**Background**

Survey contractors map quarries, forests and power lines from sites with no runway. Multicopters land too soon to cover the ground, and ordinary fixed-wing drones need a strip or a catcher. The contractors want a VTOL fixed-wing survey drone that they can carry in a van and run as a fleet.

**Goals**

- Wing span 2.5 m, nominal.
- Payload up to 2.5 kg. The standard load is a downward mapping camera of 72 x 68 x 90 mm and 0.65 kg.
- 90 minutes in the air with that camera, flying its lines at 22 m/s.
- Vertical thrust of at least 1.5 times the weight at full take-off mass.
- Rigged by one person in 15 minutes with hand tools.
- Made safe from outside with one hand, even if the autopilot has hung.

**Constraints**

- Take-off mass at most 14 kg.
- Supply of 44.4 V from the packs that the fleets already stock: 22.2 V, 25 Ah, 210 x 90 x 65 mm, 2.5 kg each.
- Loads of 3 g in flight and on landing.
- At least 60 mm between the camera bay's underside and flat ground.
- Taken down, no piece longer than 1.7 m.
- Use from -15 to 40 °C, with dew and a passing shower.
- 150 aircraft a year. Factory cost at most 5,000 euros each, without packs and camera.
- The maker is a small-series drone builder. In house or through regular suppliers it has machining, composite lay-up, injection and rubber moulding, sheet-metal work, printing in plastic and metal, thermoforming, casting, laser cutting, extrusion, circuit-board assembly and painting.

The designer's answer:

**Up on rotors, along on a wing**

At 14 kg the aircraft weighs 137 N. Four 18-inch rotors carry 34 N each. The ideal power for that is 317 W a rotor, and at 62% overall each takes 11.5 A, so the hover draws 46 A, or 2 kW. Two stock packs in series hold 1,110 Wh, of which I use 80%. Hovering alone would last 26 minutes, so a wing has to carry the survey. With a glide ratio of 10, drag is about 13 N. At 22 m/s and 60% efficiency that takes 480 W, and after two minutes of hover about 100 minutes remain. The glide ratio still has to be flown.

Tilting rotors would save the cruise drive, about 0.6 kg with its controller and propeller. They would add tilt joints that must not jam close to the ground. I fix four lift rotors on two booms and put a pusher behind a V-tail.

The rotors stand 413 mm from the centreline and 854 mm apart fore and aft. The rear discs then clear the trailing edge by 26 mm in plan. All four lean 5° outward: 34 N x sin 5° x 0.427 m gives 1.3 N m of yaw from each, in the same sense as its 0.76 N m of torque reaction.

A 200 rpm/V motor gives 0.048 N m per ampere: 0.9 N m at its rated 19 A against 0.76 in the hover, and 1.4 N m at the controller's 30 A limit. There I expect 62 N a rotor, 1.8 times the weight. Two ball bearings carry each shaft. The pusher needs about 0.6 N m in cruise and is rated at 1.2.

An aileron at 30 m/s needs roughly 0.12 N m, and its servo is rated at 0.5. The surfaces turn on 2 mm carbon rods in bronze bushes. A 20 mm servo arm and an equal horn make surface and servo turn alike.

**A wing that comes off**

A one-piece wing would not go in a 1.7 m case, so each panel slides onto two carbon tubes and one M4 screw locks it. At 3 g a panel lifts about 180 N, acting 0.56 m outboard of the fuselage rib that holds the main tube. That makes 101 N m. The 22 x 19 mm tube has a section modulus of 464 mm³, so it sees 217 MPa, against about 600 for roll-wrapped carbon. Outboard of the boom an aluminium channel spar takes over: 46 N m on 445 mm³ is about 100 MPa, and 5052-H32 yields near 190.

In flight, the root must also take twist. One rotor at 62 N with its partner stopped gives 62 x 0.443 = 27 N m about the main tube. An aluminium sleeve round that tube, 24 mm outside, carries it from boom to root at 38 MPa. The two tubes, 94.5 mm apart, then hold it with 290 N each.

The boom is a 32 x 1 mm tube of 6061. At the front post's 10 mm holes, 62 N x 0.407 m gives 58 MPa before the peak at the hole's edge, which may triple it. Yield is 240. Each boom hangs on two aluminium dowels with M5 screws. The bore of the rear dowel's bush is 1 mm longer fore and aft, because the nylon ribs grow more with heat than the tube.

**Skins that 150 a year can pay for**

Laid-up carbon would be lighter. It would also mean laminating six large shells per aircraft, 900 a year, each holding a mould while it cures. I expect that to break the cost aim. I vacuum-form the shells in polycarbonate, 1 mm for the fuselage and 0.5 mm for the wing, over simple plugs, and rout their openings. That needs open shapes without undercuts, so the fuselage splits down its middle and each wing into upper and lower skins.

A bare 0.5 mm skin over the 93 mm between the spars at the boom would buckle at 3.6 x (0.5/93)² = 0.010% strain, far below the spar's 0.14%. PVC foam of 2 and 3 mm, cut flat and draped warm, backs it.

Ribs with sockets, fairings, pods, legs, hatches and control surfaces are sintered in PA12. At 150 to 600 of each a year, moulds for so many shapes would not pay back, and sintering lets one piece hold bearing seats, pockets and hollow walls. Bulkheads, trays and plain ribs are laser-cut plywood; the trays' tabs locate the bulkheads. Spars are laser-cut and folded, and dowels and bushes machined. Flat aluminium plates are laser-cut and then drilled or tapped where needed.

**Packs, current and the stop switch**

The packs lie stacked in the nose to balance the tail and pusher. Three 12 mm foam chocks stand ahead of them. Moving one behind shifts 5 kg by 12 mm, which brings the balance forward by about 4 mm.

Separate lift packs would give a landing reserve, but they cost mass I don't have, so both packs serve everything. A power board fuses each lift controller at 40 A and the pusher at 60 A. One pole of a switch on the left side turns off the transistors that feed all five drives, without the autopilot.

Each lift controller sits inside a boom end on an aluminium saddle, and the tube wall in the rotor's wash cools it. AWG12 PTFE pairs feed them through floating connectors at wing root and boom, which mate as the panels slide home and the booms go on. The tail leads are plugged by hand.

**Building and opening it**

Bulkheads, trays and centre ribs are bonded first, then the left shell. Hoses and tail leads are laid while the right side is open. Each wing's ribs and spars are joined in a jig; then come the lower skin, the wires and the upper skin. Motors and controllers go in through the pods, and slack in the phase leads lets a motor lift out. The battery hatch opens on four push latches. The other two hatches have two screws each.

**Check against the brief**

The stop switch, the lighter packs, the autopilot's settings and the stronger legs, posts and ribs called for below aren't in the model yet; all hold up its release.

- Span: met, 2,500 mm nominal; the winglet's thickness adds about a millimetre a side.
- Take-off mass with the camera: to be tested. The budget is 12.1 kg, but formed and sintered parts bring my estimate to 13.4 kg, still to be weighed.
- Payload of 2.5 kg: missed with the stock packs. 14 kg leaves 1.25 kg; the full load needs packs 1.25 kg lighter together, and gives up flight time. Will the buyer stock such packs?
- Camera, packs and 44.4 V: met. The bay takes the 72 x 68 x 90 mm camera and the nose two packs of 210 x 90 x 65 mm; 2 x 22.2 V is 44.4 V.
- 90 minutes: to be tested; I estimate about 100.
- 22 m/s: to be tested. With 0.56 m² and a lift coefficient of 1.2, stall at 14 kg is 18 m/s, a thin margin in a turn. The autopilot must limit bank to 25°, where stall comes at 19 m/s, or at 20 in the thinner air of 40 °C, and must start the lift rotors before the speed falls that far.
- Thrust: to be tested; 1.8 by calculation.
- 3 g: missed on landing, as a leg can yield sideways; the sum is below. In flight, to be tested: tube and spar have margin. Bonds, cores and, once it is sized, the landing gear need a static test.
- Ground clearance: met, about 77 mm against 60.
- Longest piece: met, the fuselage at 1.53 m with pitot and pusher shaft, against 1.7.
- Rigging in 15 minutes: to be tested. Four M4 screws hold the panels and four M5 the booms.
- Made safe from outside: missed, as a hand reaches the switch between the rotor discs, which may be turning, and it works by closing a contact, so a broken lead would leave the drives live. It must sit at a wing tip and open to stop, with wires and contacts doubled so that one break in flight doesn't; the wing root's connector is full, so they need another.
- Temperature: to be tested. The 335 mm tail hinge rods have 1.6 mm of end play, against 1.3 mm of nylon shrinkage at -15 °C.
- Dew and showers: to be tested. Pods and ventral fin drain; the camera bay is vented downward.
- Cost: not costed. Formed skins, sintering and laser-cut flats serve it, but parts and labour must be priced against the 5,000 euros before release.

Three more weak spots remain. There is no independent landing reserve, so the autopilot must turn home while the packs can still land it with 20% left; a pack that fails in the air still stops every drive. That stays open: it takes a separate lift pack, and the mass for one, or the buyer must say whether the fleet can fly without. The pusher's tips pass 27 mm above the ground, so the autopilot must stop it before touchdown and keep it off on the ground. A leg's spigot yields at about 300 N sideways on the foot, and the nylon below it may go sooner. A 3 g landing on one foot puts 412 N on it, and at a friction of 0.8 the pad turns that into 330 N sideways. Spigot and nylon must be sized for this with a margin, and so must the posts and ribs that pass it on to the wing. The main tube belongs in that sizing too: at the fuselage rib it would see 412 x 0.328 + 330 x 0.247 = 217 N m, or about 470 MPa.

design.py (build123d, millimetres) builds the pieces and their assembly, and ends with product, the parts list, where each made piece names the folder of its shop programs. Its other words: bodies: what moves as one, the first standing still; joins: how the copies of a body hold; joints: a tree, each at 0 in the pose drawn; loops: pins that close a linkage; order: each copy with the way it comes from, and how far; show: about six seconds of the product at work; yearly: how many are made in a year; spec: the ratings, loads, sizes and flows of such a product; drives: what moves each axis; tools: tool points with their payload; balances: it walks, flies, swims or balances; harnesses: wires and cables with their ends, holds and runs, cut to length. Part 1 of 4:

FILE: design.py
"""Lift-plus-cruise VTOL survey drone of 2.5 m span. x: toward the left wing, y: aft from the nose, z: up from the floor."""
import math
from bisect import bisect
from collections import namedtuple
from functools import cache

from build123d import *


# ---------------------------------------------------------------- outer form
BOND, SEAM = 0.15, 0.09  # bond line of the flexible structural adhesive; what each half shell stops short of its seam
HULL_WALL, WING_WALL, PRINT_WALL, THIN_WALL = 1.0, 0.5, 1.0, 0.8
EDGE = 0.6  # half the thickness of a trailing edge

NOSE, NOSE_JOINT, TAIL_END = -3, 8, 1345  # the nose is a cap of its own
HULL_ROWS = [  # y, half width, keel, widest line, spine
    (NOSE, 0, 158, 158, 158), (17, 38, 123, 161, 203), (67, 65, 103, 167, 233), (147, 83, 91, 176, 258), (257, 92, 84, 186, 277),
    (397, 95, 79, 194, 288), (547, 93, 78, 200, 289), (697, 84, 90, 205, 283), (847, 69, 114, 211, 277), (997, 53, 148, 219, 272),
    (1127, 41, 181, 229, 270), (1237, 33, 201, 237, 270), (TAIL_END, 28, 215, 243, 271)]
HULL_FULLNESS, HULL_DRAFT = 2.5, 0.025
THRUST_Z = HULL_ROWS[-1][3]

WING_ROOT, WING_TIP = 135, 1150  # root stubs and winglets are bonded on
ROOT_LEAD, TIP_LEAD, TRAIL = 364, 448, 632
WING_THICK, WING_CAMBER, INCIDENCE, TRAIL_Z = 0.125, 0.025, 2, 236
WINGLET_ROWS = [  # x, rise, roll, leading edge, trailing edge, thickness
    (WING_TIP, 0, 0, TIP_LEAD, TRAIL, WING_THICK), (1169, 1, 8, 450, TRAIL, 0.12), (1188, 7, 24, 452, TRAIL, 0.11), (1206, 17, 40, 460, TRAIL, 0.1),
    (1221, 32, 50, 484, TRAIL, 0.095), (1234, 48, 54, 520, TRAIL, 0.09), (1244, 62, 56, 558, TRAIL, 0.09), (1250, 72, 56, 598, TRAIL, 0.09)]

TAIL_APEX, DIHEDRAL, TAIL_ROOT, TAIL_TIP, TAIL_THICK = 219, 35, 64, 410, 0.095
TAIL_ROOT_LEAD, TAIL_ROOT_TRAIL, TAIL_TIP_LEAD, TAIL_TIP_TRAIL = 1085, 1305, 1232, 1356
TAIL_CAP_ROWS = [(6, 4, 0.09), (12, 13, 0.075), (16, 26, 0.05), (18, 42, 0.02)]  # beyond the tip, set-back of the leading edge, thickness

FIN_ROWS = [(3, 1244, 1320), (100, 1170, 1308), (165, 1123, 1299), (225, 1072, 1291)]  # z, leading edge, trailing edge
FIN_THICK, PAD = 0.115, 3

BOOM_X, BOOM_Z, BOOM_D, BOOM_WALL, CANT = 413, 211, 32, 1, 5
FRONT_ROTOR, REAR_ROTOR = 33, 887
COLLAR_D = BOOM_D + 2 * (BOND + PRINT_WALL)
POD_PROFILE = [(0, -14), (22, -13), (35, -9.5), (40, -1), (38.5, 7), (35.5, 14)]  # radius, height
POD_NECK = [(14, 34, -11, 10), (30, 29, -13.5, 12), (46, 22, -16, 15.5), (62, 18.5, -17.1, 17.1)]  # y, half width, under, over
POD_SOCKET, POD_END = 66, 94  # pods and pylons are sleeved on the tube
POD_WALL, POD_CHEEK_X, POD_CHEEK = 1.2, 15, 25  # two solid cheeks tie the motor's seat to the socket; the controller passes between them
DRAIN_D, NECK_DRAIN_Y, FIN_DRAIN_Y = 3, 61, 1298  # at the low points of each pod's neck, which the boom runs into, and of the fin
LEG_ROWS = [(-208, 376, 446), (-110, 349, 434), (-40, 328, 426), (-8, 314, 425)]  # under the boom's axis, leading edge, trailing edge
LEG_THICK = 0.17
PYLON_FRONT, PYLON_BACK, PYLON_GAP = 305, 640, 0.3  # the gap keeps it clear of the wing's skin
PYLON_ROWS = [(4, 335, 636, 0.098), (13, 358, 632, 0.104), (20, 382, 628, 0.108), (30, 390, 626, 0.112)]  # over the boom's axis, front, back, thickness

LIFT_BLADE = [(7, 17, 3, 0.3), (22, 20, 8, 0.21), (38, 31, 17, 0.12), (58, 44, 19, 0.08), (95, 42, 14.5, 0.07), (140, 33, 10, 0.07),
              (185, 23, 7.5, 0.07), (215, 16, 6.5, 0.07), (228.6, 8, 6, 0.08)]  # 18 x 6.1 inch: radius, chord, angle, thickness
PUSHER_BLADE = [(7, 15, 20, 0.45), (25, 19, 42, 0.28), (50, 28, 38, 0.16), (85, 33, 26, 0.11), (125, 30, 18, 0.1), (165, 24, 14, 0.09),
                (200, 17, 11.5, 0.08), (216, 9, 10.5, 0.08)]  # 17 x 10 inch
ROTOR_ANGLES, PUSHER_ANGLE = (38, -38, -25, 24), 46  # front left, rear left, front right, rear right

WING = Pos(0, TRAIL, TRAIL_Z) * Rot(-INCIDENCE, 0, 0) * Pos(0, -TRAIL, 0)  # z = 0 is the chord plane of both wings
TAILS = [Pos(0, 0, TAIL_APEX) * Rot(0, -s * DIHEDRAL, 0) for s in (1, -1)]
BOOMS = [Pos(s * BOOM_X, 0, BOOM_Z) for s in (1, -1)]
CANTED = [boom * Rot(0, s * CANT, 0) for boom, s in zip(BOOMS, (1, -1))]
PODS = [boom * end for boom in CANTED for end in (Pos(0, FRONT_ROTOR, 0), Pos(0, REAR_ROTOR, 0) * Rot(0, 0, 180))]

# ---------------------------------------------------------------- structure and equipment
PLY, RIB_PLY, FIREWALL_PLY = 3, 2, 6
NOSE_FRAME, MAIN_FRAME, REAR_FRAME, AFT_FRAME = 89, 461, 577, 880  # front faces
CENTRE_RIB_X, CENTRE_RIB_FOOT, CENTRE_RIB_TAB = 64, 222, (245, 26)  # the ribs that hang the bulkheads on the wing sleeves; z and height of their tabs
FLOOR_Z, DECK_Z = 110, 193  # tops of the battery tray, and of the payload and avionics trays
TAB_X, TAB_W = {FLOOR_Z: 22, DECK_Z: 52}, 12
TIE_W, TIE_L, TIE_BRIDGE = 3, 6, 6  # a pair of slots for a cable tie
TIES = {"Battery": {"airspeed front": (-52, 222), "airspeed back": (-57, 322)},
        "Payload": {"loom front": (0, 471.5), "pusher front": (-18, 471.5), "tail front": (18, 471.5), "left wing": (36, 471.5), "right wing": (-36, 471.5)},
        "Avionics": {"loom back": (0, 596), "pusher middle": (-24, 596), "pusher back": (-38, 700), "phases": (0, 875), "aerial": (16, 869),
                     "tail middle": (24, 596), "tail side": (60, 715), "tail back": (32, 855)}}
Hatch = namedtuple("Hatch", "front back half radius up screws")
BATTERY_HATCH = Hatch(104, 448, 67, 50, 1, ((58, 292), (-58, 292), (0, 113), (0, 439)))  # on push latches
AVIONICS_HATCH = Hatch(650, 860, 48, 26, 1, ((0, 659), (0, 851)))
CAMERA_HATCH = Hatch(473, 568, 61, 20, -1, ((52, 520), (-52, 520)))
HATCHES = (BATTERY_HATCH, AVIONICS_HATCH, CAMERA_HATCH)
HATCH_GAP, RIM_LAP, RIM_LEDGE, HATCH_RIBS = 0.4, 8, 5, (190, 275, 360)
STUD_D, RETAINER, CATCH = 4, (8, 1), (6.5, 6)  # push latch: its stud, and diameter and height of its retainer and catch
FOAM, GASKET, WASHER = 3, 2.2, 0.8  # the sealing tape free and squeezed; the sealing washers
CAMERA_Y, LENS_HOLE = (CAMERA_HATCH.front + CAMERA_HATCH.back) / 2, 52
VENTS, VENT_D = [(x, 487) for x in (-30, -18, 18, 30)], 8  # cooling air comes in here and round the lens
OUTLET_Y, OUTLET = 912, (24, 44, 8)  # and leaves by the keel, behind the pusher controller
CHOCK, CHOCKS = (64, 12, 98), 3  # each one that is moved behind the packs brings the balance 4 forward
PACK, PACK_Y, STRAPS, STRAP_W, STRAP_T = (90, 210, 65), NOSE_FRAME + PLY + CHOCKS * CHOCK[1], (175, 270), 20, 1.2
SLING_DROP = 40  # the slings end below the top of thinner packs too
PACK_STOP, BAY_TOP, LEAD_GAP = PACK_Y + PACK[1] + 0.5, 212, 64  # the stop and the nose bulkhead stand high enough for the upper pack
BOARD, BOARD_Y, BOARD_CORNER, SPACER = (116, 96, 1.6), 410, 3, 10
EAR_X, EAR_Y, EAR_W, EAR_OUT = -7, -56, 24, 13  # the post under this ear takes the push and pull of the packs' plugs
BOARD_HOLES = [*((s * x, y) for x, y in ((53, -25), (20.5, 27.5)) for s in (1, -1)), (EAR_X, EAR_Y)]
BOARD_SOCKETS = {"J1": (-37, -39, 180), "J2": (-7, -39, 180), "J3": (46, 1, 0), "J14": (25, 1, 0), "J5": (0, 1, 0), "J15": (-25, 1, 0), "J4": (-46, 1, 0),
                 "J12": (-51.5, 42, 0), "J7": (-38.5, 42, 0), "J11": (-26, 42, 0), "J8": (-15.7, 42, 0), "J9": (1.5, 42, 0), "J10": (22, 42, 0),
                 "J6": (39.5, 42, 0), "J13": (52, 42, 0)}  # x, y, turn
FEEDS = {"J3": "FEED_LEFT_FRONT", "J14": "FEED_LEFT_REAR", "J4": "FEED_RIGHT_FRONT", "J15": "FEED_RIGHT_REAR", "J5": "FEED_PUSHER"}
SIGNALS = {"J6": ("LEFT_FRONT", "LEFT_REAR", "LEFT_AILERON", "+6V_LEFT_WING", "GND"), "J7": ("RIGHT_FRONT", "RIGHT_REAR", "RIGHT_AILERON", "+6V_RIGHT_WING", "GND"),
           "J8": ("+5V", "+5V", "CURRENT", "VOLTAGE", "GND", "GND"),
           "J9": ("GND", "SCL", "SDA", "RIGHT_FRONT", "RIGHT_REAR", "RIGHT_AILERON", "RIGHT_TAIL", "SHUTTER", "LEFT_TAIL", "LEFT_FRONT", "LEFT_REAR", "LEFT_AILERON", "ARM", "GND"),
           "J10": ("RIGHT_TAIL", "+6V_RIGHT_TAIL", "GND", "LEFT_TAIL", "+6V_LEFT_TAIL", "GND"),
           "J11": ("+6V_CAMERA", "SHUTTER", "GND"), "J12": ("+5V_AIRSPEED", "SCL", "SDA", "GND"), "J13": ("ARM", "GND", "STOP")}
DAMPERS, DAMPER, CAMERA_PLATE, CAMERA_SCREWS = (90, 56), 10, (102, 76, 2), 40
AUTOPILOT_Y, RADIO_AT, PUSHER_ESC_Y, ESC_LUGS = 710, (38, 735), 809, 44
PITOT_Z, PITOT_D, PITOT_TIP, PITOT_BARB = 150, 8, -75, 1.8  # the probe draws out with both 3 mm hoses on its barbs
PUCK_Y, PUCK_Z, PUCK_HOLE, PUCK_FOOT = 610, 290, 22, 8
SWITCH_Y, SWITCH_Z, SWITCH_WINDOW = 497, 166, (7, 15)
AERIAL_Y, AERIAL_HOLE = 1205, 12
PLUG_Y, PLUG_Z = 518, 6  # the wing root's connector
ROOT_WINDOW, TAIL_WINDOW = (PLUG_Y, 246, 34, 18), (1178, 244, 54, 17)  # cable ways under the fairings: y, z, length, height

JOINT_GAP = 0.2
Joiner = namedtuple("Joiner", "y z d bore reach")  # roll-wrapped carbon tube, with 0.2 of play in its sleeve
MAIN_JOINER, REAR_JOINER = Joiner(476, 6, 22, 19, 400), Joiner(570.5, 4, 10, 8, 183)
SLEEVE_WALL, SLEEVE_PLAY = 0.9, 0.2
END_PLAY, TAIL_ROD_PLAY = 0.5, 0.8  # at each end of the joiners and of the tail's hinge rods: the airframe shrinks in the cold and carbon does not
TAIL_TUBE_Y, TAIL_TUBE_D, TAIL_TUBE_FROM, TAIL_TUBE_TO, TAIL_PIN_Y, TAIL_PLUG_Y = 1160, 10, 13, 163, 1222, 1193
TONGUE, TONGUE_OUT, LOCK_OUT = (28, 12, 6), 13, 7  # panel locks
WING_LOCK, TAIL_LOCK, TAIL_FRAME = (555, 5), (1128, 0), (TAIL_TUBE_Y - 9, TAIL_TUBE_Y + 9)
DSUB_FLANGE, DSUB_BODY, DSUB_MATED, DSUB_SCREWS, DSUB_CUPS = (53, 12.5), (41.2, 10.6), 6.2, (23.5, -23.5), 13  # D-sub shell B, 9W4
PLUG_PLAY, SOCKET_PLAY, FLOAT, FLOAT_BUSH = 0.2, 0.8, 0.6, (3, 1.2, 5.6, 0.5)  # plugs sit in close pockets; sockets float on bushes: shank, length, head, height
WINDOW_CORNER = 2.7  # of the plug's window in the root rib
BOOM_SLOT = [size + 2 * PLUG_PLAY for size in DSUB_BODY[::-1]]
SOCKET_WINDOW = [size + 2 * SOCKET_PLAY for size in DSUB_FLANGE[::-1]]
DSUB_PINS = {"A1": (-13.7, 0), "A2": (-6.9, 0), "A3": (6.9, 0), "A4": (13.7, 0), "1": (-2.8, 1.4), "2": (0, 1.4), "3": (2.8, 1.4), "4": (-1.4, -1.4), "5": (1.4, -1.4)}
MR30, MR30_L = (11.6, 5.4), 10  # Amass MR30 housing
MOUNT_T, MOUNT_SCREW_X, MOUNT_THREAD, BUSH_D, BUSH_AT = 8, 26.5, (5.5, 11.5), 13, 13.5
STRIP_W = 24  # joining strips lap the fuselage's seam from frame to frame
STRIPS = {"Nose keel": (NOSE_JOINT + 4, NOSE_FRAME, -1), "Front keel": (NOSE_FRAME + PLY, MAIN_FRAME, -1), "Rear keel": (REAR_FRAME + PLY, AFT_FRAME, -1),
          "Cone keel": (OUTLET_Y + OUTLET[1] / 2, TAIL_FRAME[0], -1), "Tail keel": (AERIAL_Y + AERIAL_HOLE / 2, TAIL_END - MOUNT_T - FIREWALL_PLY, -1),
          "Nose spine": (NOSE_JOINT + 4, BATTERY_HATCH.front - RIM_LAP, 1),
          "Centre spine": (MAIN_FRAME + PLY, REAR_FRAME, 1), "Cone spine": (AFT_FRAME + PLY, TAIL_FRAME[0], 1),
          "Tail spine": (TAIL_FRAME[1], TAIL_END - MOUNT_T - FIREWALL_PLY, 1)}  # from, to, up

Spar = namedtuple("Spar", "chord flange sheet root")  # a channel; a negative flange points forward
MAIN_SPAR, REAR_SPAR = Spar(0.30, -12, 1.0, 140), Spar(0.68, 7, 0.6, 154)
SPAR_TO, SPAR_BEND = 1132, 1.0
WEB_HOLES, WEB_PITCH, WEB_LAND = ((200, 7), (460, 5), (625, 12), (985, 5)), 28, 6  # lightening holes in the main spar: first x and count of each row
MIDDLE_RIB, OUTER_RIB, BOOM_RIB = 600, 960, (MAIN_JOINER.reach - 20, BOOM_X + 14)
NOSE_STRIPS, NOSE_LAP = {"inner": (147, 476), "middle": (477, 806), "outer": (807, 1137)}, 10  # joining strips in the leading edge: from x to x; how far back they reach

Core = namedtuple("Core", "cell inner outer upper lower")  # rigid PVC foam, E 170 MPa, left out along spars and ribs: from x to x, thicknesses
CORES = {"inner nose": Core(0, 147, 403, 2, 2), "inner box": Core(1, 157, 379, 3, 2), "inner aft": Core(2, 147, 403, 2, 2),
         "outer nose": Core(0, 423, 1137, 2, 2), "outer box": Core(1, 428, 1137, 3, 2), "outer aft": Core(2, 423, 762, 2, 2)}
CORE_INSET, CORE_GAP, CORE_END = WING_WALL + 0.06, 0.7, 0.93

BOOM_SCREWS = ((440, 54, 22.2), (580, 41, 23.6))  # y, and over the boom's axis the head's seat and the mouth of its bush
BOOM_BUSH_D, BOOM_BUSH_CAP, BOOM_BUSH_LEAD, PILLAR_D = 13, 3, 1, 17  # the screw clamps the bush's cap to the hardpoint: metal only
BOOM_BUSH_SLOT = 1  # the rear bush is oblong fore and aft, as the wing's ribs grow more with heat than the boom
HARDPOINT_D, HARDPOINT_PLAY, HARDPOINT_FOOT, HARDPOINT_THREAD = 10, 0.05, -17.2, 12
HARDPOINT_FLANGE, HARDPOINT_TAPER = (13, 1.5), (1, 3)  # it finds its bush from 2 mm aside, before the plug meets its socket, and takes the boom's roll
BOOM_PLUG_Y, BOOM_PLUG_Z, BOOM_RIB_FLOOR, SERVO_WAY = 500, 18.2, 24.2, (542, 4.5)
BOOM_TIES, BOOM_TIE_SPREAD, BOOM_TIE_HOLE = ((456, 394), (552, 600)), 16, 3  # ties through the inboard wall, drawn up from outside, hold the feeds off the posts
LEG_SCREW_Y, LEG_SCREW_Z, LEG_SEAT = 354, -33, 5
SPIGOT_Y, SPIGOT_D, SPIGOT_WALL, SPIGOT_TOP, SPIGOT_L = 376, 12, 1.5, 16, 125  # through both walls of the boom; it yields at 300 N across the foot

LINK, ARM, ARM_T, HINGE_ROD, HINGE_BORE, END_GAP, COVE = 55, 20, 2, 2, 2.3, 0.8, 4
PIVOT_PLAY, HINGE_BUSH, CLEVIS_PIN = 0.03, (3.5, 3), 2  # in each bush and at each clevis pin, 0.35 deg in all; the bush's diameter and length
CLEVIS_W, PIN_HEAD, PIN_TAIL, PIN_CLIP = 6, (3.5, 0.8), 0.8, (4, 1.5, 0.4)  # the pin's head: diameter, height; its end beyond the DIN 6799 clip: outside, groove, thickness
SERVO_BAY = (-45, 8, -LINK - 33, -LINK + 19)
SERVO_LUGS, SERVO_SEAT = ((-21, -27), (-21, 13)), -4
AILERON_ROD, TAIL_ROD = (-35, 395), (-97.7, 335)  # start along the hinge, length
AILERON_STOP, TAIL_STOP, LUG_T = sum(AILERON_ROD) + 10, TAIL_ROD[0] - TAIL_ROD_PLAY - 9.5, 4  # seats of the screws that shut the rods in; the middle bearing

Motor = namedtuple("Motor", "d base_d base_h core_from core_to top seat circle screw ring teeth tooth poles magnet")
LIFT_MOTOR = Motor(66, 40, 5, 10, 17, 26, 27, 25, 3, ring=1.2, teeth=24, tooth=3, poles=28, magnet=5)
PUSHER_MOTOR = Motor(50, 48, 8, 15, 45, 60, 81, 30, 4, ring=2.3, teeth=12, tooth=4.5, poles=14, magnet=7.5)
MAGNET_T, AIR_GAP, COIL_GAP = 1.8, 0.4, 0.6
MOTOR_Z, MOTOR_PLATE_D, MOTOR_PLATE_T, PLATE_SCREWS, PLATE_SEAT = 3, 66, 4, (38, 38), -9
PLATE_BOSS, PLATE_COUNTERBORE, SCREW_FLANGE = 10.5, 7.4, (6.9, 0.6)  # the plate's screws bear on the pod with a flange: diameter, height
HUB_D, HUB_H, HUB_SCREWS, HUB_PLATE_T, PUSHER_HUB_H = 22, 6, 12, 1.5, 12
PUSHER_WASHER = (18, 6.4, 1.6)  # ISO 7093-1 M6: wide, so that the nylon hub keeps the clamp that drives it
# A saddle leads each lift controller's heat into the boom's wall, in the rotor's wash: 1.5 K/W, so 23 K in the hover.
LIFT_ESC, LIFT_ESC_Y, LIFT_ESC_Z = (24, 55, 14), 80, -9
SADDLE, SADDLE_Y = (22, 40), LIFT_ESC_Y + LIFT_ESC[1] / 2
LIFT_ESC_SCREWS = (SADDLE_Y - 9, SADDLE_Y + 9)  # from the rotor

# ---------------------------------------------------------------- features and lofted bodies
X, Y, Z = Vector(1, 0, 0), Vector(0, 1, 0), Vector(0, 0, 1)
CUT, KEEP = Mode.SUBTRACT, Mode.INTERSECT
Foil = namedtuple("Foil", "x lead trail thick camber", defaults=(0,))


def mix(a, b, t):
    return a + (b - a) * t


def peg(at, along, d, length):
    return Solid.make_cylinder(d / 2, length, Plane(at, z_dir=along))


def brick(x0, x1, y0, y1, z0, z1):
    return Solid.make_box(x1 - x0, y1 - y0, z1 - z0, Plane((x0, y0, z0)))


def boss(at, along, d, length):
    add(peg(at, along, d, length))


def bore(at, along, d, depth, lead_in=0.0):
    add(peg(at, along, d, depth), mode=CUT)
    if lead_in:
        add(Solid.make_cone(d / 2 + lead_in, d / 2, lead_in, Plane(at, z_dir=along)), mode=CUT)


def other_hand(piece):
    with BuildPart() as part:
        add(mirror(piece, Plane.YZ, mode=Mode.PRIVATE))
    return part.part


def batten(xs, ys):
    """The natural cubic spline through the points."""
    steps = [b - a for a, b in zip(xs, xs[1:])]
    slopes = [(b - a) / h for a, b, h in zip(ys, ys[1:], steps)]
    factors, bends = [0.0], [0.0]
    for k in range(1, len(steps)):
        pivot = 2 * (steps[k - 1] + steps[k]) - steps[k - 1] * factors[-1]
        factors.append(steps[k] / pivot)
        bends.append((6 * (slopes[k] - slopes[k - 1]) - steps[k - 1] * bends[-1]) / pivot)
    bends.append(0.0)
    for k in range(len(steps) - 1, 0, -1):
        bends[k] -= factors[k] * bends[k + 1]

    def value(x):
        k = min(max(bisect(xs, x) - 1, 0), len(steps) - 1)
        t = (x - xs[k]) / steps[k]
        return mix(ys[k], ys[k + 1], t) - steps[k] ** 2 * t * (1 - t) * ((2 - t) * bends[k] + (1 + t) * bends[k + 1]) / 6
    return value


HULL_LINES = [batten([math.sqrt(row[0] - NOSE) for row in HULL_ROWS], [row[k] for row in HULL_ROWS]) for k in (1, 2, 3, 4)]


def station(y, inset=0.0):
    """Half width, keel, widest line and spine of the fuselage at y, inset under its skin."""
    def at(where):
        return [line(math.sqrt(where - NOSE)) for line in HULL_LINES]
    return [a + way * inset * math.hypot(1, (b - a) / 0.01) for a, b, way in zip(at(y), at(y + 0.01), (-1, 1, 0, -1))]


def hull_height(x, y, up, inset=0.0):
    """The height of the upper (up = 1) or lower skin."""
    half, keel, mid, spine = station(y, inset)
    rise = max(1 - abs(x / half) ** HULL_FULLNESS, 0) ** (1 / HULL_FULLNESS)
    return mid + up * rise * ((spine - mid if up > 0 else mid - keel) - HULL_DRAFT * abs(x))


def in_hull(p):
    return abs(p.X) < station(p.Y)[0] and hull_height(p.X, p.Y, -1) < p.Z < hull_height(p.X, p.Y, 1)


def hull_edge(y, inset=0.0, side=1, seam=0.0):
    half, points = station(y, inset)[0], []
    for k in range(21):
        s, c = abs(math.sin(k * math.pi / 20)), math.cos(k * math.pi / 20)
        x = half * s / (s ** HULL_FULLNESS + abs(c) ** HULL_FULLNESS) ** (1 / HULL_FULLNESS)
        points.append(Vector(side * max(x, seam), y, hull_height(x, y, 1 if c > 0 else -1, inset)))
    return Edge.make_spline(points, parameters=list(range(21)))


def hull_wire(y, inset=0.0):
    return Wire([hull_edge(y, inset, 1), hull_edge(y, inset, -1)])


@cache
def hull(inset=0.0, front=NOSE_JOINT - 2, back=TAIL_END + 3, count=48):
    """The fuselage as one solid, inset under its skin."""
    ys = [NOSE + mix(math.sqrt(front - NOSE), math.sqrt(back - NOSE), k / (count - 1)) ** 2 for k in range(count)]
    return Solid.make_loft([hull_wire(y, inset) for y in ys])


def wing_at(x):
    t = (x - WING_ROOT) / (WING_TIP - WING_ROOT)
    return Foil(x, mix(ROOT_LEAD, TIP_LEAD, t), TRAIL, WING_THICK, WING_CAMBER)


def tail_at(x):
    t = (x - TAIL_ROOT) / (TAIL_TIP - TAIL_ROOT)
    return Foil(x, mix(TAIL_ROOT_LEAD, TAIL_TIP_LEAD, t), mix(TAIL_ROOT_TRAIL, TAIL_TIP_TRAIL, t), TAIL_THICK)


def foil_point(foil, f, side, inset=0.0):
    """The point at the fraction f of a NACA four-digit section: upper side 1, lower -1, camber line 0."""
    chord = foil.trail - foil.lead

    def height(g):
        half = 5 * foil.thick * (0.2969 * math.sqrt(g) - 0.126 * g - 0.3516 * g ** 2 + 0.2843 * g ** 3 - 0.1036 * g ** 4)
        return chord * foil.camber * (1 - ((g - 0.4) / (0.4 if g < 0.4 else 0.6)) ** 2) + side * (chord * half + EDGE * g)
    inward = Vector(0, side * (height(f + 1e-6) - height(f)), -side * chord * 1e-6).normalized() if f and side else Y
    return Vector(foil.x, foil.lead + f * chord, height(f)) + inward * inset


def skin_z(foil, y, side):
    return foil_point(foil, (y - foil.lead) / (foil.trail - foil.lead), side).Z


def foil_side(foil, side, inset=0.0, front=0.0, back=1.0):
    return [foil_point(foil, mix(math.sqrt(front), math.sqrt(back), k / 14) ** 2, side, inset) for k in range(15)]


def foil_loop(foil, inset=0.0, back=1.0):
    return foil_side(foil, 1, inset, 0, back)[::-1] + foil_side(foil, -1, inset, 0, back)[1:]


def curve(points):
    return Edge.make_spline(points, parameters=list(range(len(points))))


def closed(points):
    return Wire([curve(points), Edge.make_line(points[-1], points[0])])


def between(upper, lower):
    return Wire([curve(upper), Edge.make_line(upper[-1], lower[-1]), curve(lower[::-1]), Edge.make_line(lower[0], upper[0])])


def foil_wire(foil, inset=0.0, front=0.0, back=1.0):
    return between(*(foil_side(foil, side, inset, front, back) for side in (1, -1))) if front else closed(foil_loop(foil, inset, back))


def panel(at, x0, x1, inset=0.0, front=0.0, back=1.0):
    """A stretch of wing or tail between two fractions of the chord."""
    return Solid.make_loft([foil_wire(at(x), inset, front, back) for x in (x0, x1)], ruled=True)


def upright_wire(z, lead, trail, thick, inset=0.0, back=1.0):
    return closed([Vector(p.Z, p.Y, z) for p in foil_loop(Foil(0, lead, trail, thick), inset, back)])


def blend(frame, root, foot, inset=0.0, back=1.0):
    """A root fillet: it leaves the section root along the span and runs into the fuselage on the outline foot."""
    def landed(p, depth):
        inside, outside = 8.0, root.x + 10.0
        for _ in range(24):
            x = (inside + outside) / 2
            inside, outside = (x, outside) if in_hull((frame * Pos(x, p.Y, p.Z)).position) else (inside, x)
        return Vector(inside - depth, p.Y, p.Z)
    starts = foil_loop(root, inset, back)
    knees, ends = [landed(p, inset) for p in starts], [landed(p, 2.5 + 2 * inset) for p in foil_loop(foot, inset, back)]
    rows = [closed([mix(mix(a, b, k / 5), mix(b, c, k / 5), k / 5) for a, b, c in zip(starts, knees, ends)]) for k in range(6)]
    floor = closed([Vector(5 - inset, p.Y, p.Z) for p in ends])
    return Solid(Shell([Face(rows[0]), *Shell.make_loft(rows).faces(), *Shell.make_loft([rows[-1], floor], ruled=True).faces(), Face(floor)])).fix()


def winglet_body(inset=0.0, back=1.0):
    wires = []
    for x, rise, roll, lead, trail, thick in WINGLET_ROWS:
        section = foil_wire(Foil(0, lead, trail, thick, WING_CAMBER * (1 - roll / 70)), min(inset, (trail - lead) / 70), 0, back)
        wires.append(Pos(x, 0, rise) * Rot(0, -roll, 0) * section)
    return Solid.make_loft(wires)


def tail_cap():
    rows = [tail_at(TAIL_TIP + out)._replace(lead=TAIL_TIP_LEAD + back, thick=thick) for out, back, thick in TAIL_CAP_ROWS]
    return Solid.make_loft([foil_wire(foil) for foil in (tail_at(TAIL_TIP), *rows)])


def pod_body(inset=0.0):
    profile = [(max(r - inset, 0), z + inset * (z < -5)) for r, z in POD_PROFILE]
    neck = [*POD_NECK, *((y, COLLAR_D / 2 + 0.05, -COLLAR_D / 2, COLLAR_D / 2) for y in (POD_END - 16, POD_END))]
    with BuildPart() as body:
        with BuildSketch(Plane.XZ.rotated((0, 0, 90))):
            with BuildLine():
                Spline(*profile, tangents=((1, 0), (-0.4, 1)))
                Polyline(profile[-1], (0, profile[-1][1]), profile[0])
            make_face()
        revolve(axis=Axis.Z)
        add(Solid.make_loft([Wire([Edge.make_ellipse(half - inset, (over - under) / 2 - inset, Plane((0, y, (over + under) / 2), x_dir=X, z_dir=Y))])
                             for y, half, under, over in neck]))
    return body.part


def blade(rows, hand, top=None):
    """A propeller blade along x that thrusts toward +z; hand 1 turns anticlockwise. top: the height of a level leading edge."""
    wires = []
    for r, chord, angle, thick in rows:
        s, c = math.sin(math.radians(angle)), math.cos(math.radians(angle))
        z = 0 if top is None else top - max(0.36 * chord * s + 0.5, chord * (thick / 2 + 0.04))
        flat = [p / 2.5 for p in foil_loop(Foil(0, -0.9 * chord, 1.6 * chord, thick, 0.03))[::2]]
        wires.append(closed([Vector(r, -hand * (p.Y * c + p.Z * s), z - p.Y * s + p.Z * c) for p in flat]))
    return Solid.make_loft(wires)


def twin(place):
    """The like place on the right side."""
    plane = Plane(place)
    o, x, z = plane.origin, plane.x_dir, plane.z_dir
    return Plane((-o.X, o.Y, o.Z), (x.X, -x.Y, -x.Z), (-z.X, z.Y, z.Z)).location


def both(place):
    return [place, twin(place)]


def corners(size):
    return [(i * size[0] / 2, j * size[1] / 2) for i in (1, -1) for j in (1, -1)]


def bolt_circle(motor):
    return corners((motor.circle / math.sqrt(2),) * 2)


def across(y):
    """The plane across the fuselage at y; its normal points forward."""
    return Plane.XZ.offset(-y)


# ---------------------------------------------------------------- fuselage shell and hatches
def hatch_prism(hatch, grow):
    with BuildPart() as prism:
        with BuildSketch(Plane.XY.offset(DECK_Z)):
            with Locations((0, (hatch.front + hatch.back) / 2)):
                RectangleRounded(2 * (hatch.half + grow), hatch.back - hatch.front + 2 * grow, hatch.radius + grow)
        extrude(amount=130 * hatch.up)
    return prism.part


def under(hatch, inset):
    return hull(inset, hatch.front - 14, hatch.back + 14, 18)


def hatch_screw(hatch, x, y):
    """A place on the skin, with z pointing out of it."""
    z = hull_height(x, y, hatch.up)
    dx, dy = ((hull_height(x + a, y + b, hatch.up) - hull_height(x - a, y - b, hatch.up)) / 0.2 for a, b in ((0.1, 0), (0, 0.1)))
    return Plane((x, y, z), z_dir=Vector(-dx, -dy, 1) * hatch.up).location


def mount_screws():
    """The two places on the left of the tail cone, with z pointing out of the skin."""
    y, places = TAIL_END - MOUNT_T / 2, []
    for up in (1, -1):
        slope = (hull_height(MOUNT_SCREW_X + 0.05, y, up) - hull_height(MOUNT_SCREW_X - 0.05, y, up)) / 0.1
        places.append(Plane((MOUNT_SCREW_X, y, hull_height(MOUNT_SCREW_X, y, up)), Y, Vector(-slope, 0, 1) * up).offset(0.17).location)
    return places


def sleeve_d(joiner):
    return joiner.d + SLEEVE_PLAY + 2 * SLEEVE_WALL


def joiner_centre(joiner):
    return (WING * Pos(0, joiner.y, joiner.z)).position


@cache
def fuselage_half():
    with BuildPart() as shell:
        ys = [NOSE + mix(math.sqrt(NOSE_JOINT - NOSE), math.sqrt(TAIL_END - NOSE), k / 47) ** 2 for k in range(48)]
        rims = [(hull_edge(y, seam=SEAM), hull_edge(y, HULL_WALL, seam=SEAM)) for y in ys]
        add(Solid.make_loft([Wire([a, Edge.make_line(a @ 1, b @ 1), b, Edge.make_line(b @ 0, a @ 0)]) for a, b in rims]))
        for hatch in HATCHES:
            add(hatch_prism(hatch, 0), mode=CUT)
        with BuildSketch(Plane.YZ):
            for joiner in (MAIN_JOINER, REAR_JOINER):
                with Locations((joiner_centre(joiner).Y, joiner_centre(joiner).Z)):
                    Circle(sleeve_d(joiner) / 2 + BOND)
            for y, z, length, height in (ROOT_WINDOW, TAIL_WINDOW):
                with Locations((y, z)):
                    RectangleRounded(length, height, 5)
        extrude(amount=WING_ROOT, mode=CUT)
        bore((0, PUCK_Y, PUCK_Z), -Z, PUCK_HOLE, 20)
        bore((0, AERIAL_Y, TAIL_APEX), -Z, AERIAL_HOLE, 40)
        with BuildSketch():
            with Locations((0, OUTLET_Y)):
                RectangleRounded(*OUTLET)
        extrude(amount=DECK_Z, mode=CUT)
        for place in mount_screws():
            add(place * peg((0, 0, 1), -Z, 3.4, 4), mode=CUT)
    return shell.part


def make_left_fuselage_shell():
    with BuildPart() as shell:
        add(fuselage_half())
        with BuildSketch(Plane.YZ):
            with Locations((SWITCH_Y, SWITCH_Z)):
                RectangleRounded(*SWITCH_WINDOW, 2.5)
        extrude(amount=WING_ROOT, mode=CUT)
    return shell.part


def make_right_fuselage_shell():
    return other_hand(fuselage_half())


def make_seam_strip(name):
    front, back, up = STRIPS[name]
    ys = [NOSE + mix(math.sqrt(front + 1 - NOSE), math.sqrt(back - 1 - NOSE), k / 11) ** 2 for k in range(12)]

    def face(y, inset):
        return [Vector(x, y, hull_height(x, y, up, HULL_WALL + BOND + inset)) for x in (STRIP_W * (k / 6 - 0.5) for k in range(7))]
    with BuildPart() as strip:
        add(Solid.make_loft([between(face(y, 0), face(y, THIN_WALL)) for y in ys]))
    return strip.part


def hatch_cover(hatch):
    with BuildPart() as cover:
        add(under(hatch, 0))
        add(hatch_prism(hatch, -HATCH_GAP), mode=KEEP)
        add(under(hatch, HULL_WALL), mode=CUT)
        for x, y in hatch.screws:
            add(hatch_screw(hatch, x, y) * peg((0, 0, 2), -Z, STUD_D + 0.3 if hatch is BATTERY_HATCH else 3.4, 6), mode=CUT)
    return cover.part


def hatch_rim(hatch):
    """The recessed rim: it laps under the skin and carries the gasket and the bosses for catches or inserts."""
    opening = hatch_prism(hatch, -RIM_LEDGE).cut(*[peg((x, y, 0), Z, 14, 330) for x, y in hatch.screws])
    with BuildPart() as rim:
        add(under(hatch, HULL_WALL + BOND))
        add(hatch_prism(hatch, RIM_LAP) - opening, mode=KEEP)
        add(under(hatch, HULL_WALL + GASKET + 1.2), mode=CUT)
        add(hatch_prism(hatch, 0) - under(hatch, HULL_WALL + GASKET), mode=CUT)
        add(under(hatch, HULL_WALL + 1.5) - hatch_prism(hatch, 2), mode=CUT)
        for x, y in hatch.screws:
            place = hatch_screw(hatch, x, y) * Pos(0, 0, -HULL_WALL)
            if hatch is BATTERY_HATCH:
                add(place * peg((0, 0, -RETAINER[1]), -Z, CATCH[0] + 4, 3.5))
                add(place * peg((0, 0, 0), -Z, CATCH[0] + 0.1, 9), mode=CUT)
            else:
                add(place * (peg((0, 0, -0.4), -Z, 9, 6) + peg((0, 0, -0.06), -Z, 6, 1)))
                add(place * peg((0, 0, 0), -Z, 4, 9), mode=CUT)
    return rim.part


def hatch_gasket(hatch):
    """Drawn at its free thickness. Under the vented camera hatch it only stops rattling."""
    with BuildPart() as tape:
        add(under(hatch, HULL_WALL + GASKET - FOAM))
        add(hatch_prism(hatch, -1) - hatch_prism(hatch, -4), mode=KEEP)
        add(under(hatch, HULL_WALL + GASKET), mode=CUT)
    return tape.part


def make_battery_hatch():
    half = BATTERY_HATCH.half - RIM_LEDGE - 1
    with BuildPart() as cover:
        add(hatch_cover(BATTERY_HATCH))
        for y in HATCH_RIBS:
            add((hull(HULL_WALL / 2, y - 6, y + 6, 3) & brick(-half, half, y - 1, y + 1, DECK_Z, 300)) - hull(5, y - 6, y + 6, 3))
    return cover.part


def make_avionics_hatch():
    return hatch_cover(AVIONICS_HATCH)


def make_camera_hatch():
    with BuildPart() as cover:
        add(hatch_cover(CAMERA_HATCH))
        bore((0, CAMERA_Y, 0), Z, LENS_HOLE, FLOOR_Z)
        for x, y in VENTS:
            bore((x, y, 0), Z, VENT_D, FLOOR_Z)
    return cover.part


def make_battery_hatch_rim():
    return hatch_rim(BATTERY_HATCH)


def make_avionics_hatch_rim():
    return hatch_rim(AVIONICS_HATCH)


def make_camera_hatch_rim():
    return hatch_rim(CAMERA_HATCH)


def make_nose_cap():
    with BuildPart() as cap:
        add(hull(0, NOSE + 0.02, NOSE_JOINT - 0.05, 7))
        add(Solid.extrude(Pos(0, -0.1, 0) * Face(hull_wire(NOSE_JOINT, HULL_WALL + BOND)), Y * 4))
        bore((0, NOSE_JOINT - 2, HULL_ROWS[1][3]), Y, 46, 10)
        boss((0, NOSE_JOINT - 3, PITOT_Z), Y, PITOT_D + 5, 13)
        bore((0, NOSE_JOINT + 10, PITOT_Z), -Y, PITOT_D + 0.2, 30)
    return cap.part


def make_antenna_base():
    with BuildPart() as base:
        boss((0, PUCK_Y, PUCK_Z), -Z, 36, PUCK_FOOT)
        add(hull(-BOND, PUCK_Y - 30, PUCK_Y + 30, 5), mode=CUT)
        boss((0, PUCK_Y, PUCK_Z), -Z, PUCK_HOLE - 2 * BOND, PUCK_FOOT)
        bore((0, PUCK_Y, PUCK_Z), -Z, 10.4, PUCK_FOOT)
        bore((0, PUCK_Y, PUCK_Z), -Z, 21, WASHER)
    return base.part


def make_ventral_fin():
    sole, saddle = brick(-20, 20, 1000, TAIL_END, 0, PAD + 4), hull(-BOND - 1.2, 1040, 1330, 9)
    with BuildPart() as fin:
        add(Solid.make_loft([upright_wire(*row, FIN_THICK) for row in FIN_ROWS]))
        add(hull(-BOND, 1040, 1330, 9), mode=CUT)
        add(Solid.make_loft([upright_wire(*row, FIN_THICK, 0.9, 0.92) for row in FIN_ROWS]) - sole - saddle, mode=CUT)
        for y in (AERIAL_Y, AERIAL_Y - 55):
            bore((0, y, TAIL_APEX), -Z, AERIAL_HOLE, TAIL_APEX - station(y)[1] + 4)
        bore((0, FIN_DRAIN_Y, 0), Z, DRAIN_D, PAD + 5)
    return fin.part


def make_foot_pad():
    with BuildPart() as pad:
        with BuildSketch():
            SlotOverall(44, 6, rotation=90)
        extrude(amount=PAD)
    return pad.part


# ---------------------------------------------------------------- fuselage frames and trays
def frame_blank(y, thickness):
    """A plate that fits inside the skin from y aft."""
    tight = min((y, y + thickness), key=lambda v: station(v)[0])
    return Solid.extrude(Pos(0, y - tight, 0) * Face(hull_wire(tight, HULL_WALL + BOND)), Y * thickness)


def bulkhead(y, windows, trays, ribs=False):
    """windows: x, z, width, height. trays: the tops of the trays whose tabs it takes; over the deck the sill is cut down for the cables."""
    with BuildPart() as frame:
        add(frame_blank(y, PLY))
        with BuildSketch(across(y)):
            for x, z, width, height in windows:
                with Locations((x, z)):
                    RectangleRounded(width, height, min(width, height) * 0.4)
            for top in trays:
                with Locations(*[(s * TAB_X[top], top - PLY / 2) for s in (1, -1)]):
                    Rectangle(TAB_W + 0.2, PLY + 0.2)
            if DECK_Z in trays:
                with Locations((0, DECK_Z + 15)):
                    RectangleRounded(84, 30, 3)
            if ribs:
                with Locations(*[(s * (CENTRE_RIB_X + PLY / 2), CENTRE_RIB_TAB[0]) for s in (1, -1)]):
                    Rectangle(PLY + 0.2, CENTRE_RIB_TAB[1] + 0.2)
        extrude(amount=-PLY, mode=CUT)
    return frame.part


def make_nose_bulkhead():
    with BuildPart() as frame:
        add(bulkhead(NOSE_FRAME, [(s * 44, 162, 30, 60) for s in (1, -1)], [FLOOR_Z]))
        add(brick(-100, 100, NOSE_FRAME, NOSE_FRAME + PLY, BAY_TOP, 300), mode=CUT)
    return frame.part


def make_main_bulkhead():
    return bulkhead(MAIN_FRAME, [(0, 150, 136, 60), (0, 235, 114, 68)], [FLOOR_Z, DECK_Z], ribs=True)


def make_rear_bulkhead():
    return bulkhead(REAR_FRAME, [(0, 141, 124, 78), (0, 235, 114, 68)], [DECK_Z], ribs=True)


def make_aft_bulkhead():
    return bulkhead(AFT_FRAME, [(0, 163, 72, 38), (0, 223, 102, 50)], [DECK_Z])


def make_centre_rib():
    """Both wing sleeves are bonded through it; it is tabbed into the main and rear bulkheads, and bonded to the skin along its top."""
    front, back = MAIN_FRAME + PLY, REAR_FRAME
    top = [(y, hull_height(CENTRE_RIB_X + PLY, y, 1, HULL_WALL + BOND)) for y in (mix(front, back, k / 4) for k in range(5))]
    with BuildPart() as rib:
        with BuildSketch(Plane.YZ):
            with BuildLine():
                Spline(*top)
                Polyline(top[0], (front, CENTRE_RIB_FOOT), (back, CENTRE_RIB_FOOT), top[-1])
            make_face()
            with Locations((front, CENTRE_RIB_TAB[0]), (back, CENTRE_RIB_TAB[0])):
                Rectangle(2 * PLY, CENTRE_RIB_TAB[1])
            for joiner in (MAIN_JOINER, REAR_JOINER):
                with Locations((joiner_centre(joiner).Y, joiner_centre(joiner).Z)):
                    Circle(sleeve_d(joiner) / 2 + BOND, mode=CUT)
            with Locations(ROOT_WINDOW[:2]):
                RectangleRounded(*ROOT_WINDOW[2:], 5, mode=CUT)
        extrude(amount=PLY)
    return rib.part


def make_firewall():
    y = TAIL_END - MOUNT_T - FIREWALL_PLY
    with BuildPart() as wall:
        add(frame_blank(y, FIREWALL_PLY))
        bore((0, y, THRUST_Z), Y, 40, FIREWALL_PLY)
    return wall.part


def make_tail_ring():
    with BuildPart() as socket:
        add(frame_blank(TAIL_END - MOUNT_T, MOUNT_T))
        bore((0, TAIL_END, THRUST_Z), -Y, PUSHER_MOTOR.base_d + 0.4, MOUNT_T, 0.5)
        for place in MOUNT_SCREWS:
            add(place * peg((0, 0, 0), -Z, 3.4, 8), mode=CUT)
    return socket.part


def make_pusher_mount():
    with BuildPart() as mount:
        boss((0, TAIL_END, THRUST_Z), -Y, PUSHER_MOTOR.base_d, MOUNT_T)
        bore((0, TAIL_END, THRUST_Z - BUSH_AT), -Y, BUSH_D, MOUNT_T)
        for x, z in bolt_circle(PUSHER_MOTOR):
            bore((x, TAIL_END, THRUST_Z + z), -Y, 4.3, MOUNT_T)
        for place in MOUNT_SCREWS:
            add(place * peg((0, 0, 0), -Z, 3, MOUNT_THREAD[1] + 1.2), mode=CUT)  # M3
    return mount.part


def hull_width(y, z, inset):
    half, keel, mid, spine = station(y, inset)
    x = half
    for _ in range(6):
        x = half * (1 - (abs(z - mid) / ((spine - mid if z > mid else mid - keel) - HULL_DRAFT * x)) ** HULL_FULLNESS) ** (1 / HULL_FULLNESS)
    return x


def tray(front, back, top, tabs, windows, holes, ties):
    """A tray from skin to skin, with tabs of these lengths into the bulkheads at its ends."""
    edge = [(hull_width(y, top - PLY, HULL_WALL + BOND), y) for y in (mix(front, back, k / 12) for k in range(13))]
    with BuildPart() as plate:
        with BuildSketch(Plane.XY.offset(top)):
            with BuildLine():
                Spline(*edge)
                Spline(*[(-x, y) for x, y in edge])
                for x, y in (edge[0], edge[-1]):
                    Line((x, y), (-x, y))
            make_face()
            for y, length in zip((front, back), tabs):
                with Locations((TAB_X[top], y), (-TAB_X[top], y)):
                    Rectangle(TAB_W, 2 * length)
            for x, y, width, length in windows:
                with Locations((x, y)):
                    RectangleRounded(width, length, min(width, length) * 0.3, mode=CUT)
            with Locations(*holes):
                Circle(1.7, mode=CUT)
            for at in ties.values():
                with Locations(at), GridLocations(TIE_BRIDGE + TIE_W, 1, 2, 1):
                    Rectangle(TIE_W, TIE_L, mode=CUT)
        extrude(amount=PLY, dir=-Z)
    return plate.part


def make_battery_tray():
    slots = [(s * (PACK[0] + STRAP_T) / 2, y, 4, STRAP_W + 3) for y in STRAPS for s in (1, -1)]
    windows = [(0, 148, 60, 22), (0, 222, 70, 62), (0, 308, 70, 42), (0, 396, 88, 50)]
    with BuildPart() as plate:
        add(tray(NOSE_FRAME + PLY, MAIN_FRAME, FLOOR_Z, (PLY, PLY), slots + windows, [(x, BOARD_Y + y) for x, y in BOARD_HOLES], TIES["Battery"]))
        with BuildSketch(Plane.XY.offset(FLOOR_Z)):
            with Locations(*[(s * PACK[0] / 2, PACK_STOP + PLY / 2) for s in (1, -1)]):
                Rectangle(TAB_W + 0.2, PLY + 0.2)
        extrude(amount=-PLY, mode=CUT)
    return plate.part


def make_payload_tray():
    windows = [(70, CAMERA_Y, 26, 84), (-70, CAMERA_Y, 26, 84), (0, CAMERA_Y, 66, 84)]
    return tray(MAIN_FRAME + PLY, REAR_FRAME, DECK_Z, (PLY, PLY / 2 - 0.1), windows, [(x, CAMERA_Y + y) for x, y in corners(DAMPERS)], TIES["Payload"])


def make_avionics_tray():
    windows = [(s * x, *rest) for s in (1, -1) for x, *rest in ((60, 636, 34, 92), (47, 806, 24, 68))] + [(0, PUSHER_ESC_Y, 22, 50), (0, 634, 70, 52), (-50, 736, 40, 54)]
    return tray(REAR_FRAME + PLY, AFT_FRAME, DECK_Z, (PLY / 2 - 0.1, PLY), windows, [(s * ESC_LUGS / 2, PUSHER_ESC_Y) for s in (1, -1)], TIES["Avionics"])


def make_pack_stop():
    """A half frame from skin to skin behind both packs, open in the middle for their leads."""
    with BuildPart() as frame:
        add(bulkhead(PACK_STOP, [(0, BAY_TOP, LEAD_GAP, 164), *[(s * 64, 168, 30, 64) for s in (1, -1)]], []))
        add(brick(-100, 100, PACK_STOP, PACK_STOP + PLY, FLOOR_Z, BAY_TOP), mode=KEEP)
        with BuildSketch(across(PACK_STOP)):
            with Locations(*[(s * PACK[0] / 2, FLOOR_Z) for s in (1, -1)]):
                Rectangle(TAB_W, 2 * PLY)
        extrude(amount=-PLY)
        bore((-60, PACK_STOP, FLOOR_Z + 2), Y, 10, PLY)  # for the airspeed lead
    return frame.part


def make_trim_chock():
    with BuildPart() as chock:
        with BuildSketch(Plane.XZ):
            with Locations((0, CHOCK[2] / 2)):
                RectangleRounded(CHOCK[0], CHOCK[2], 6)
                RectangleRounded(CHOCK[0] - 2 * CHOCK[1], CHOCK[2] - 2 * CHOCK[1], 8, mode=CUT)
        extrude(amount=-CHOCK[1])
    return chock.part


def make_nut_bar():
    with BuildPart() as bar:
        with BuildSketch():
            SlotCenterToCenter(ESC_LUGS, 12)
            with GridLocations(ESC_LUGS, 1, 2, 1):
                Circle(1.5, mode=CUT)  # M3
        extrude(amount=-MOTOR_PLATE_T)
    return bar.part

def make_tail_frame():
    front, back = TAIL_FRAME
    with BuildPart() as frame:
        add(brick(-60, 60, front, back, 170, 290))
        add(hull(HULL_WALL + 1.8, front - 4, back + 4, 4), mode=CUT)
        for place in both(TAILS[0] * Pos(35, TAIL_TUBE_Y, 0)):
            add(place * brick(-39, 39, -7, 7, -7, 7))
        add(hull(HULL_WALL + BOND, front - 4, back + 4, 4), mode=KEEP)
        for tail, s in zip(TAILS, (1, -1)):
            add(tail * peg((s * (TAIL_TUBE_FROM - 1), TAIL_TUBE_Y, 0), X * s, TAIL_TUBE_D + 0.2, 60), mode=CUT)
    return frame.part


def tube(d, inside, length):
    with BuildPart() as stock:
        with BuildSketch(Plane.YZ):
            Circle(d / 2)
            if inside:
                Circle(inside / 2, mode=CUT)
        extrude(amount=length)
    return stock.part


def spar_tube(d, inside, length):
    with BuildPart() as stock:
        add(tube(d, inside, length))
        chamfer(stock.edges().filter_by(GeomType.CIRCLE).group_by(SortBy.RADIUS)[-1], 0.4)
    return stock.part


def loose_tube(d, inside, room):
    """A carbon tube that is shut in at both ends."""
    return spar_tube(d, inside, room - 2 * END_PLAY)


def make_main_sleeve():
    return tube(sleeve_d(MAIN_JOINER), MAIN_JOINER.d + SLEEVE_PLAY, 2 * (WING_ROOT - 1))


def make_rear_sleeve():
    return tube(sleeve_d(REAR_JOINER), REAR_JOINER.d + SLEEVE_PLAY, 2 * (WING_ROOT - 1))


def make_wing_sleeve():
    """Also the torque tube that carries the boom's twist to the root rib."""
    return tube(sleeve_d(MAIN_JOINER), MAIN_JOINER.d + SLEEVE_PLAY, MAIN_JOINER.reach - WING_ROOT - 1)


# ---------------------------------------------------------------- root fairings
def lock_seat(at, root, lock):
    """The height of the spot face under a panel's lock screw."""
    return round(skin_z(at(root), lock[0], 1) - 0.8, 1)


def tongue_pocket(x0, x1, lock, grow=BOND):
    y, z = lock
    return brick(x0, x1, y - TONGUE[1] / 2 - grow, y + TONGUE[1] / 2 + grow, z - TONGUE[2] / 2 - grow, z + TONGUE[2] / 2 + grow)


def plug_pocket(x0, x1, y, z, size, grow=0.0):
    return brick(x0, x1, y - size[0] / 2 - grow, y + size[0] / 2 + grow, z - size[1] / 2 - grow, z + size[1] / 2 + grow)


def plug_seat(face, seat, play, corner=0.0):
    """The pad, recess, window and screw pilots for a D-sub that goes in from the root face."""
    way = math.copysign(1, seat - face)
    add(plug_pocket(*sorted((face + way, seat + 7 * way)), PLUG_Y, PLUG_Z, (DSUB_FLANGE[0] + 2, DSUB_FLANGE[1]), 2))
    add(plug_pocket(*sorted((face, seat)), PLUG_Y, PLUG_Z, DSUB_FLANGE, play), mode=CUT)
    window = plug_pocket(*sorted((face, seat + 8 * way)), PLUG_Y, PLUG_Z, DSUB_BODY, min(play, FLOAT))
    add(window.fillet(corner, window.edges().filter_by(Axis.X)) if corner else window, mode=CUT)
    for y in DSUB_SCREWS:
        bore((seat, PLUG_Y + y, PLUG_Z), X * way, 1.75, 7)


def fairing(frame, at, root, foot, lock, skin):
    """A hollow root stub with its end rib, and the pocket and screw seat for the panel's tongue."""
    face, seat, (y, z) = root - JOINT_GAP, lock_seat(at, root, lock), lock
    with BuildPart() as room:
        add(blend(frame, at(root)._replace(x=face - 2), foot, PRINT_WALL, 0.9))
        add(brick(root - TONGUE_OUT - 2, root, y - 8, y + 8, z - 7.5, 40), mode=CUT)
        add(brick(0, root, foot.lead - 5, at(root).lead + 3, -40, 40), mode=CUT)
    with BuildPart() as stub:
        add(blend(frame, at(root)._replace(x=face), foot))
        add(room.part, mode=CUT)
        add(frame.inverse() * skin, mode=CUT)
        add(Pos(0, 0, -BOND) * tongue_pocket(root - TONGUE_OUT - 0.5, root, lock), mode=CUT)
        bore((root - LOCK_OUT, y, seat), -Z, 4.4, seat - z + 6)
        bore((root - LOCK_OUT, y, seat), Z, 8.2, 8)
    return stub.part


@cache
def make_left_wing_fairing():
    face = WING_ROOT - JOINT_GAP
    with BuildPart() as stub:
        add(fairing(WING, wing_at, WING_ROOT, Foil(0, 348, 685, 0.17, -0.005), WING_LOCK, hull(-BOND, 320, 710, 10)))
        for joiner in (MAIN_JOINER, REAR_JOINER):
            boss((face - 1, joiner.y, joiner.z), -X, sleeve_d(joiner) + 2.4, 12)
            bore((face, joiner.y, joiner.z), -X, sleeve_d(joiner) + 2 * BOND, 20, 0.5)
        plug_seat(face, face - 3, SOCKET_PLAY)
    return stub.part


@cache
def make_left_tail_fairing():
    face = TAIL_ROOT - JOINT_GAP
    with BuildPart() as stub:
        add(fairing(TAILS[0], tail_at, TAIL_ROOT, Foil(0, 1045, 1330, 0.115), TAIL_LOCK, hull(-BOND, 1020, TAIL_END, 9)))
        add(brick(0, TAIL_ROOT, 1000, TAIL_ROOT_LEAD - 14, -20, 20), mode=CUT)  # the fillet's feather edge is blunted
        for y, d in ((TAIL_TUBE_Y, TAIL_TUBE_D), (TAIL_PIN_Y, 5)):
            boss((face - 1, y, 0), -X, d + 3, 10)
            bore((face, y, 0), -X, d + 0.2, 16, 0.5)
        add(plug_pocket(face - 3, face, TAIL_PLUG_Y, 0, MR30, 3), mode=CUT)  # the tail feed's plug is drawn out here, and touches nothing when mated
    return stub.part


def make_lock_tongue():
    with BuildPart() as tongue:
        with BuildSketch():
            with Locations((TONGUE[0] / 2 - TONGUE_OUT, 0)):
                RectangleRounded(TONGUE[0], TONGUE[1], 2)
            with Locations((-LOCK_OUT, 0)):
                Circle(2, mode=CUT)  # M4
            with Locations((8, TONGUE[1] / 2 + 1), (8, -TONGUE[1] / 2 - 1)):
                Circle(3, mode=CUT)  # keys for the adhesive
        extrude(amount=TONGUE[2] / 2, both=True)
    return tongue.part


# ---------------------------------------------------------------- control surfaces and their drives
Surface = namedtuple("Surface", "at hinge horn inner outer")  # section, hinge as a fraction of the chord, station of the horn, ends along the hinge
AILERON, RUDDERVATOR = Surface(wing_at, 0.76, 800, -28, 348), Surface(tail_at, 0.72, 175, -90, 230)


def hinge(surface):
    """Origin on the hinge at the horn; x outboard along the hinge, y aft."""
    a, b = (foil_point(surface.at(surface.horn + step), surface.hinge, 0) for step in (0, 100))
    return Plane(a, b - a, (b - a).cross(Z.cross(b - a))).location


def nose_radius(surface, x):
    return (foil_point(surface.at(x), surface.hinge, 1) - foil_point(surface.at(x), surface.hinge, 0)).Z


def surface_body(surface, inset=0.0, back=1.0):
    wires = []
    for x in (surface.horn + surface.inner - 20, surface.horn + surface.outer + 20):
        upper, lower = ([p - Z * side * inset for p in foil_side(surface.at(x), side, 0, surface.hinge, back)] for side in (1, -1))
        nose = (upper[0] + lower[0]) / 2 - Y * (nose_radius(surface, x) - inset)
        wires.append(Wire([curve(upper), Edge.make_line(upper[-1], lower[-1]), curve(lower[::-1]), Edge.make_three_point_arc(lower[0], nose, upper[0])]))
    return hinge(surface).inverse() * Solid.make_loft(wires, ruled=True)


def surface_notch(surface, beyond=0):
    return hinge(surface) * brick(surface.inner - END_GAP, surface.outer + END_GAP + beyond, -COVE, 100, -30, 30)


def middle(surface):
    return (surface.inner + surface.outer) / 2


def bush_seats(surface):
    """Mouths of the bush seats along the hinge, each with the way it goes in: three in the flap, and beside them three in the fixed structure."""
    lug = middle(surface) - LUG_T / 2
    return [(surface.inner, 1), (lug - END_GAP, -1), (surface.outer, -1)], [(surface.inner - END_GAP, -1), (lug, 1), (surface.outer + END_GAP, 1)]


def bush_room(x, way):
    return peg((x - way * 0.5, 0, 0), X * way, HINGE_BUSH[0] + 0.2, HINGE_BUSH[1] + 0.5)


def hinge_lug(surface, reach):
    """The middle bearing of a hinge rod."""
    x = middle(surface) - LUG_T / 2
    return hinge(surface) * (brick(x, x + LUG_T, -reach, 0, -3, 3) + peg((x, 0, 0), X, 6, LUG_T) - peg((x, 0, 0), X, HINGE_BORE, LUG_T) - bush_room(x, 1))


def control_surface(surface):
    """A round-nosed hollow flap whose ribs hold the bushes for the hinge rod."""
    slot = [middle(surface) + s * (LUG_T / 2 + END_GAP) for s in (-1, 1)]
    ribs = [(surface.inner - 40, surface.inner + 4), (-3.5, 3.5), (slot[0] - 4, slot[1] + 1), (surface.outer - 4, surface.outer + 60)]
    with BuildPart() as flap:
        add(surface_body(surface))
        add(brick(surface.inner, surface.outer, -20, 100, -20, 20), mode=KEEP)
        add(surface_body(surface, THIN_WALL, 0.95).cut(*[brick(a, b, -30, 100, -20, 20) for a, b in ribs]), mode=CUT)
        bore((surface.inner, 0, 0), X, HINGE_BORE, surface.outer - surface.inner)
        add([bush_room(*seat) for seat in bush_seats(surface)[0]], mode=CUT)
        bore((surface.inner, 5, 0), X, 4.2, surface.outer - surface.inner)  # vent
        add(brick(*slot, -20, 3.8, -20, 20), mode=CUT)
        add(brick(-ARM_T / 2 - 0.1, ARM_T / 2 + 0.1, 8.9, 23.1, -10, 1.1), mode=CUT)
    return flap.part


@cache
def make_left_aileron():
    return control_surface(AILERON)


@cache
def make_left_ruddervator():
    return control_surface(RUDDERVATOR)


def make_control_horn():
    with BuildPart() as horn:
        with BuildSketch(Plane.YZ):
            with BuildLine():
                Polyline((-3, -ARM), (4, -9), (9, -8), (9, 1), (23, 1), (23, -7), (1.8, -ARM - 2.4))
                ThreePointArc((1.8, -ARM - 2.4), (0, -ARM - 3), (-3, -ARM))
            make_face()
            with Locations((0, -ARM)):
                Circle((CLEVIS_PIN + PIVOT_PLAY) / 2, mode=CUT)
        extrude(amount=ARM_T / 2, both=True)
    return horn.part


def round_servo(surface, inset):
    return hinge(surface).inverse() * panel(surface.at, surface.horn - 70, surface.horn + 60, inset, 0, 0.8)


def servo_frame(surface, inset, foam=0.0):
    x0, x1, y0, y1 = SERVO_BAY
    with BuildPart() as frame:
        add(brick(x0 - 2, x1 + 2, y0 - 2, y1 + 2, -20, 20))
        add(brick(*SERVO_BAY, -20, 20), mode=CUT)
        for x, y in SERVO_LUGS:
            add(brick(x - 5, x + 5, y - LINK - (6 if y < 0 else 4.8), y - LINK + (4.8 if y < 0 else 6), 1, 20))
            bore((x, y - LINK, 1), Z, 1.75, 5.4)
        add(round_servo(surface, inset), mode=KEEP)
        if foam:
            add(Pos(0, 0, -foam) * round_servo(surface, inset), mode=KEEP)
        add(brick(x0 - 3, x0, -LINK - 16, -LINK + 2, -3.5, 3.5), mode=CUT)  # the servo's plug comes through here
    return frame.part


def servo_cover(surface):
    x0, x1, y0, y1 = SERVO_BAY
    posts = [peg((x, y - LINK, -1), -Z, 8, 20) for x, y in SERVO_LUGS]
    with BuildPart() as cover:
        with BuildSketch(Plane.XY.offset(-1)):
            with Locations(((x0 + x1) / 2, (y0 + y1) / 2)):
                RectangleRounded(x1 - x0 - 0.6, y1 - y0 - 0.6, 2)
        extrude(amount=-20)
        add(round_servo(surface, PRINT_WALL).cut(*posts), mode=CUT)
        add(round_servo(surface, 0), mode=KEEP)
        add(brick(-1.8, 1.8, -LINK - 11, -LINK + 11, -20, 0), mode=CUT)
        for x, y in SERVO_LUGS:
            bore((x, y - LINK, 0), -Z, 2.5, 20)
            bore((x, y - LINK, SERVO_SEAT), -Z, 5, 20)
    return cover.part


@cache
def make_left_servo_frame():
    return servo_frame(AILERON, WING_WALL + BOND, CORES["outer box"].upper)


@cache
def make_left_wing_servo_cover():
    return servo_cover(AILERON)


@cache
def make_left_tail_servo_cover():
    return servo_cover(RUDDERVATOR)
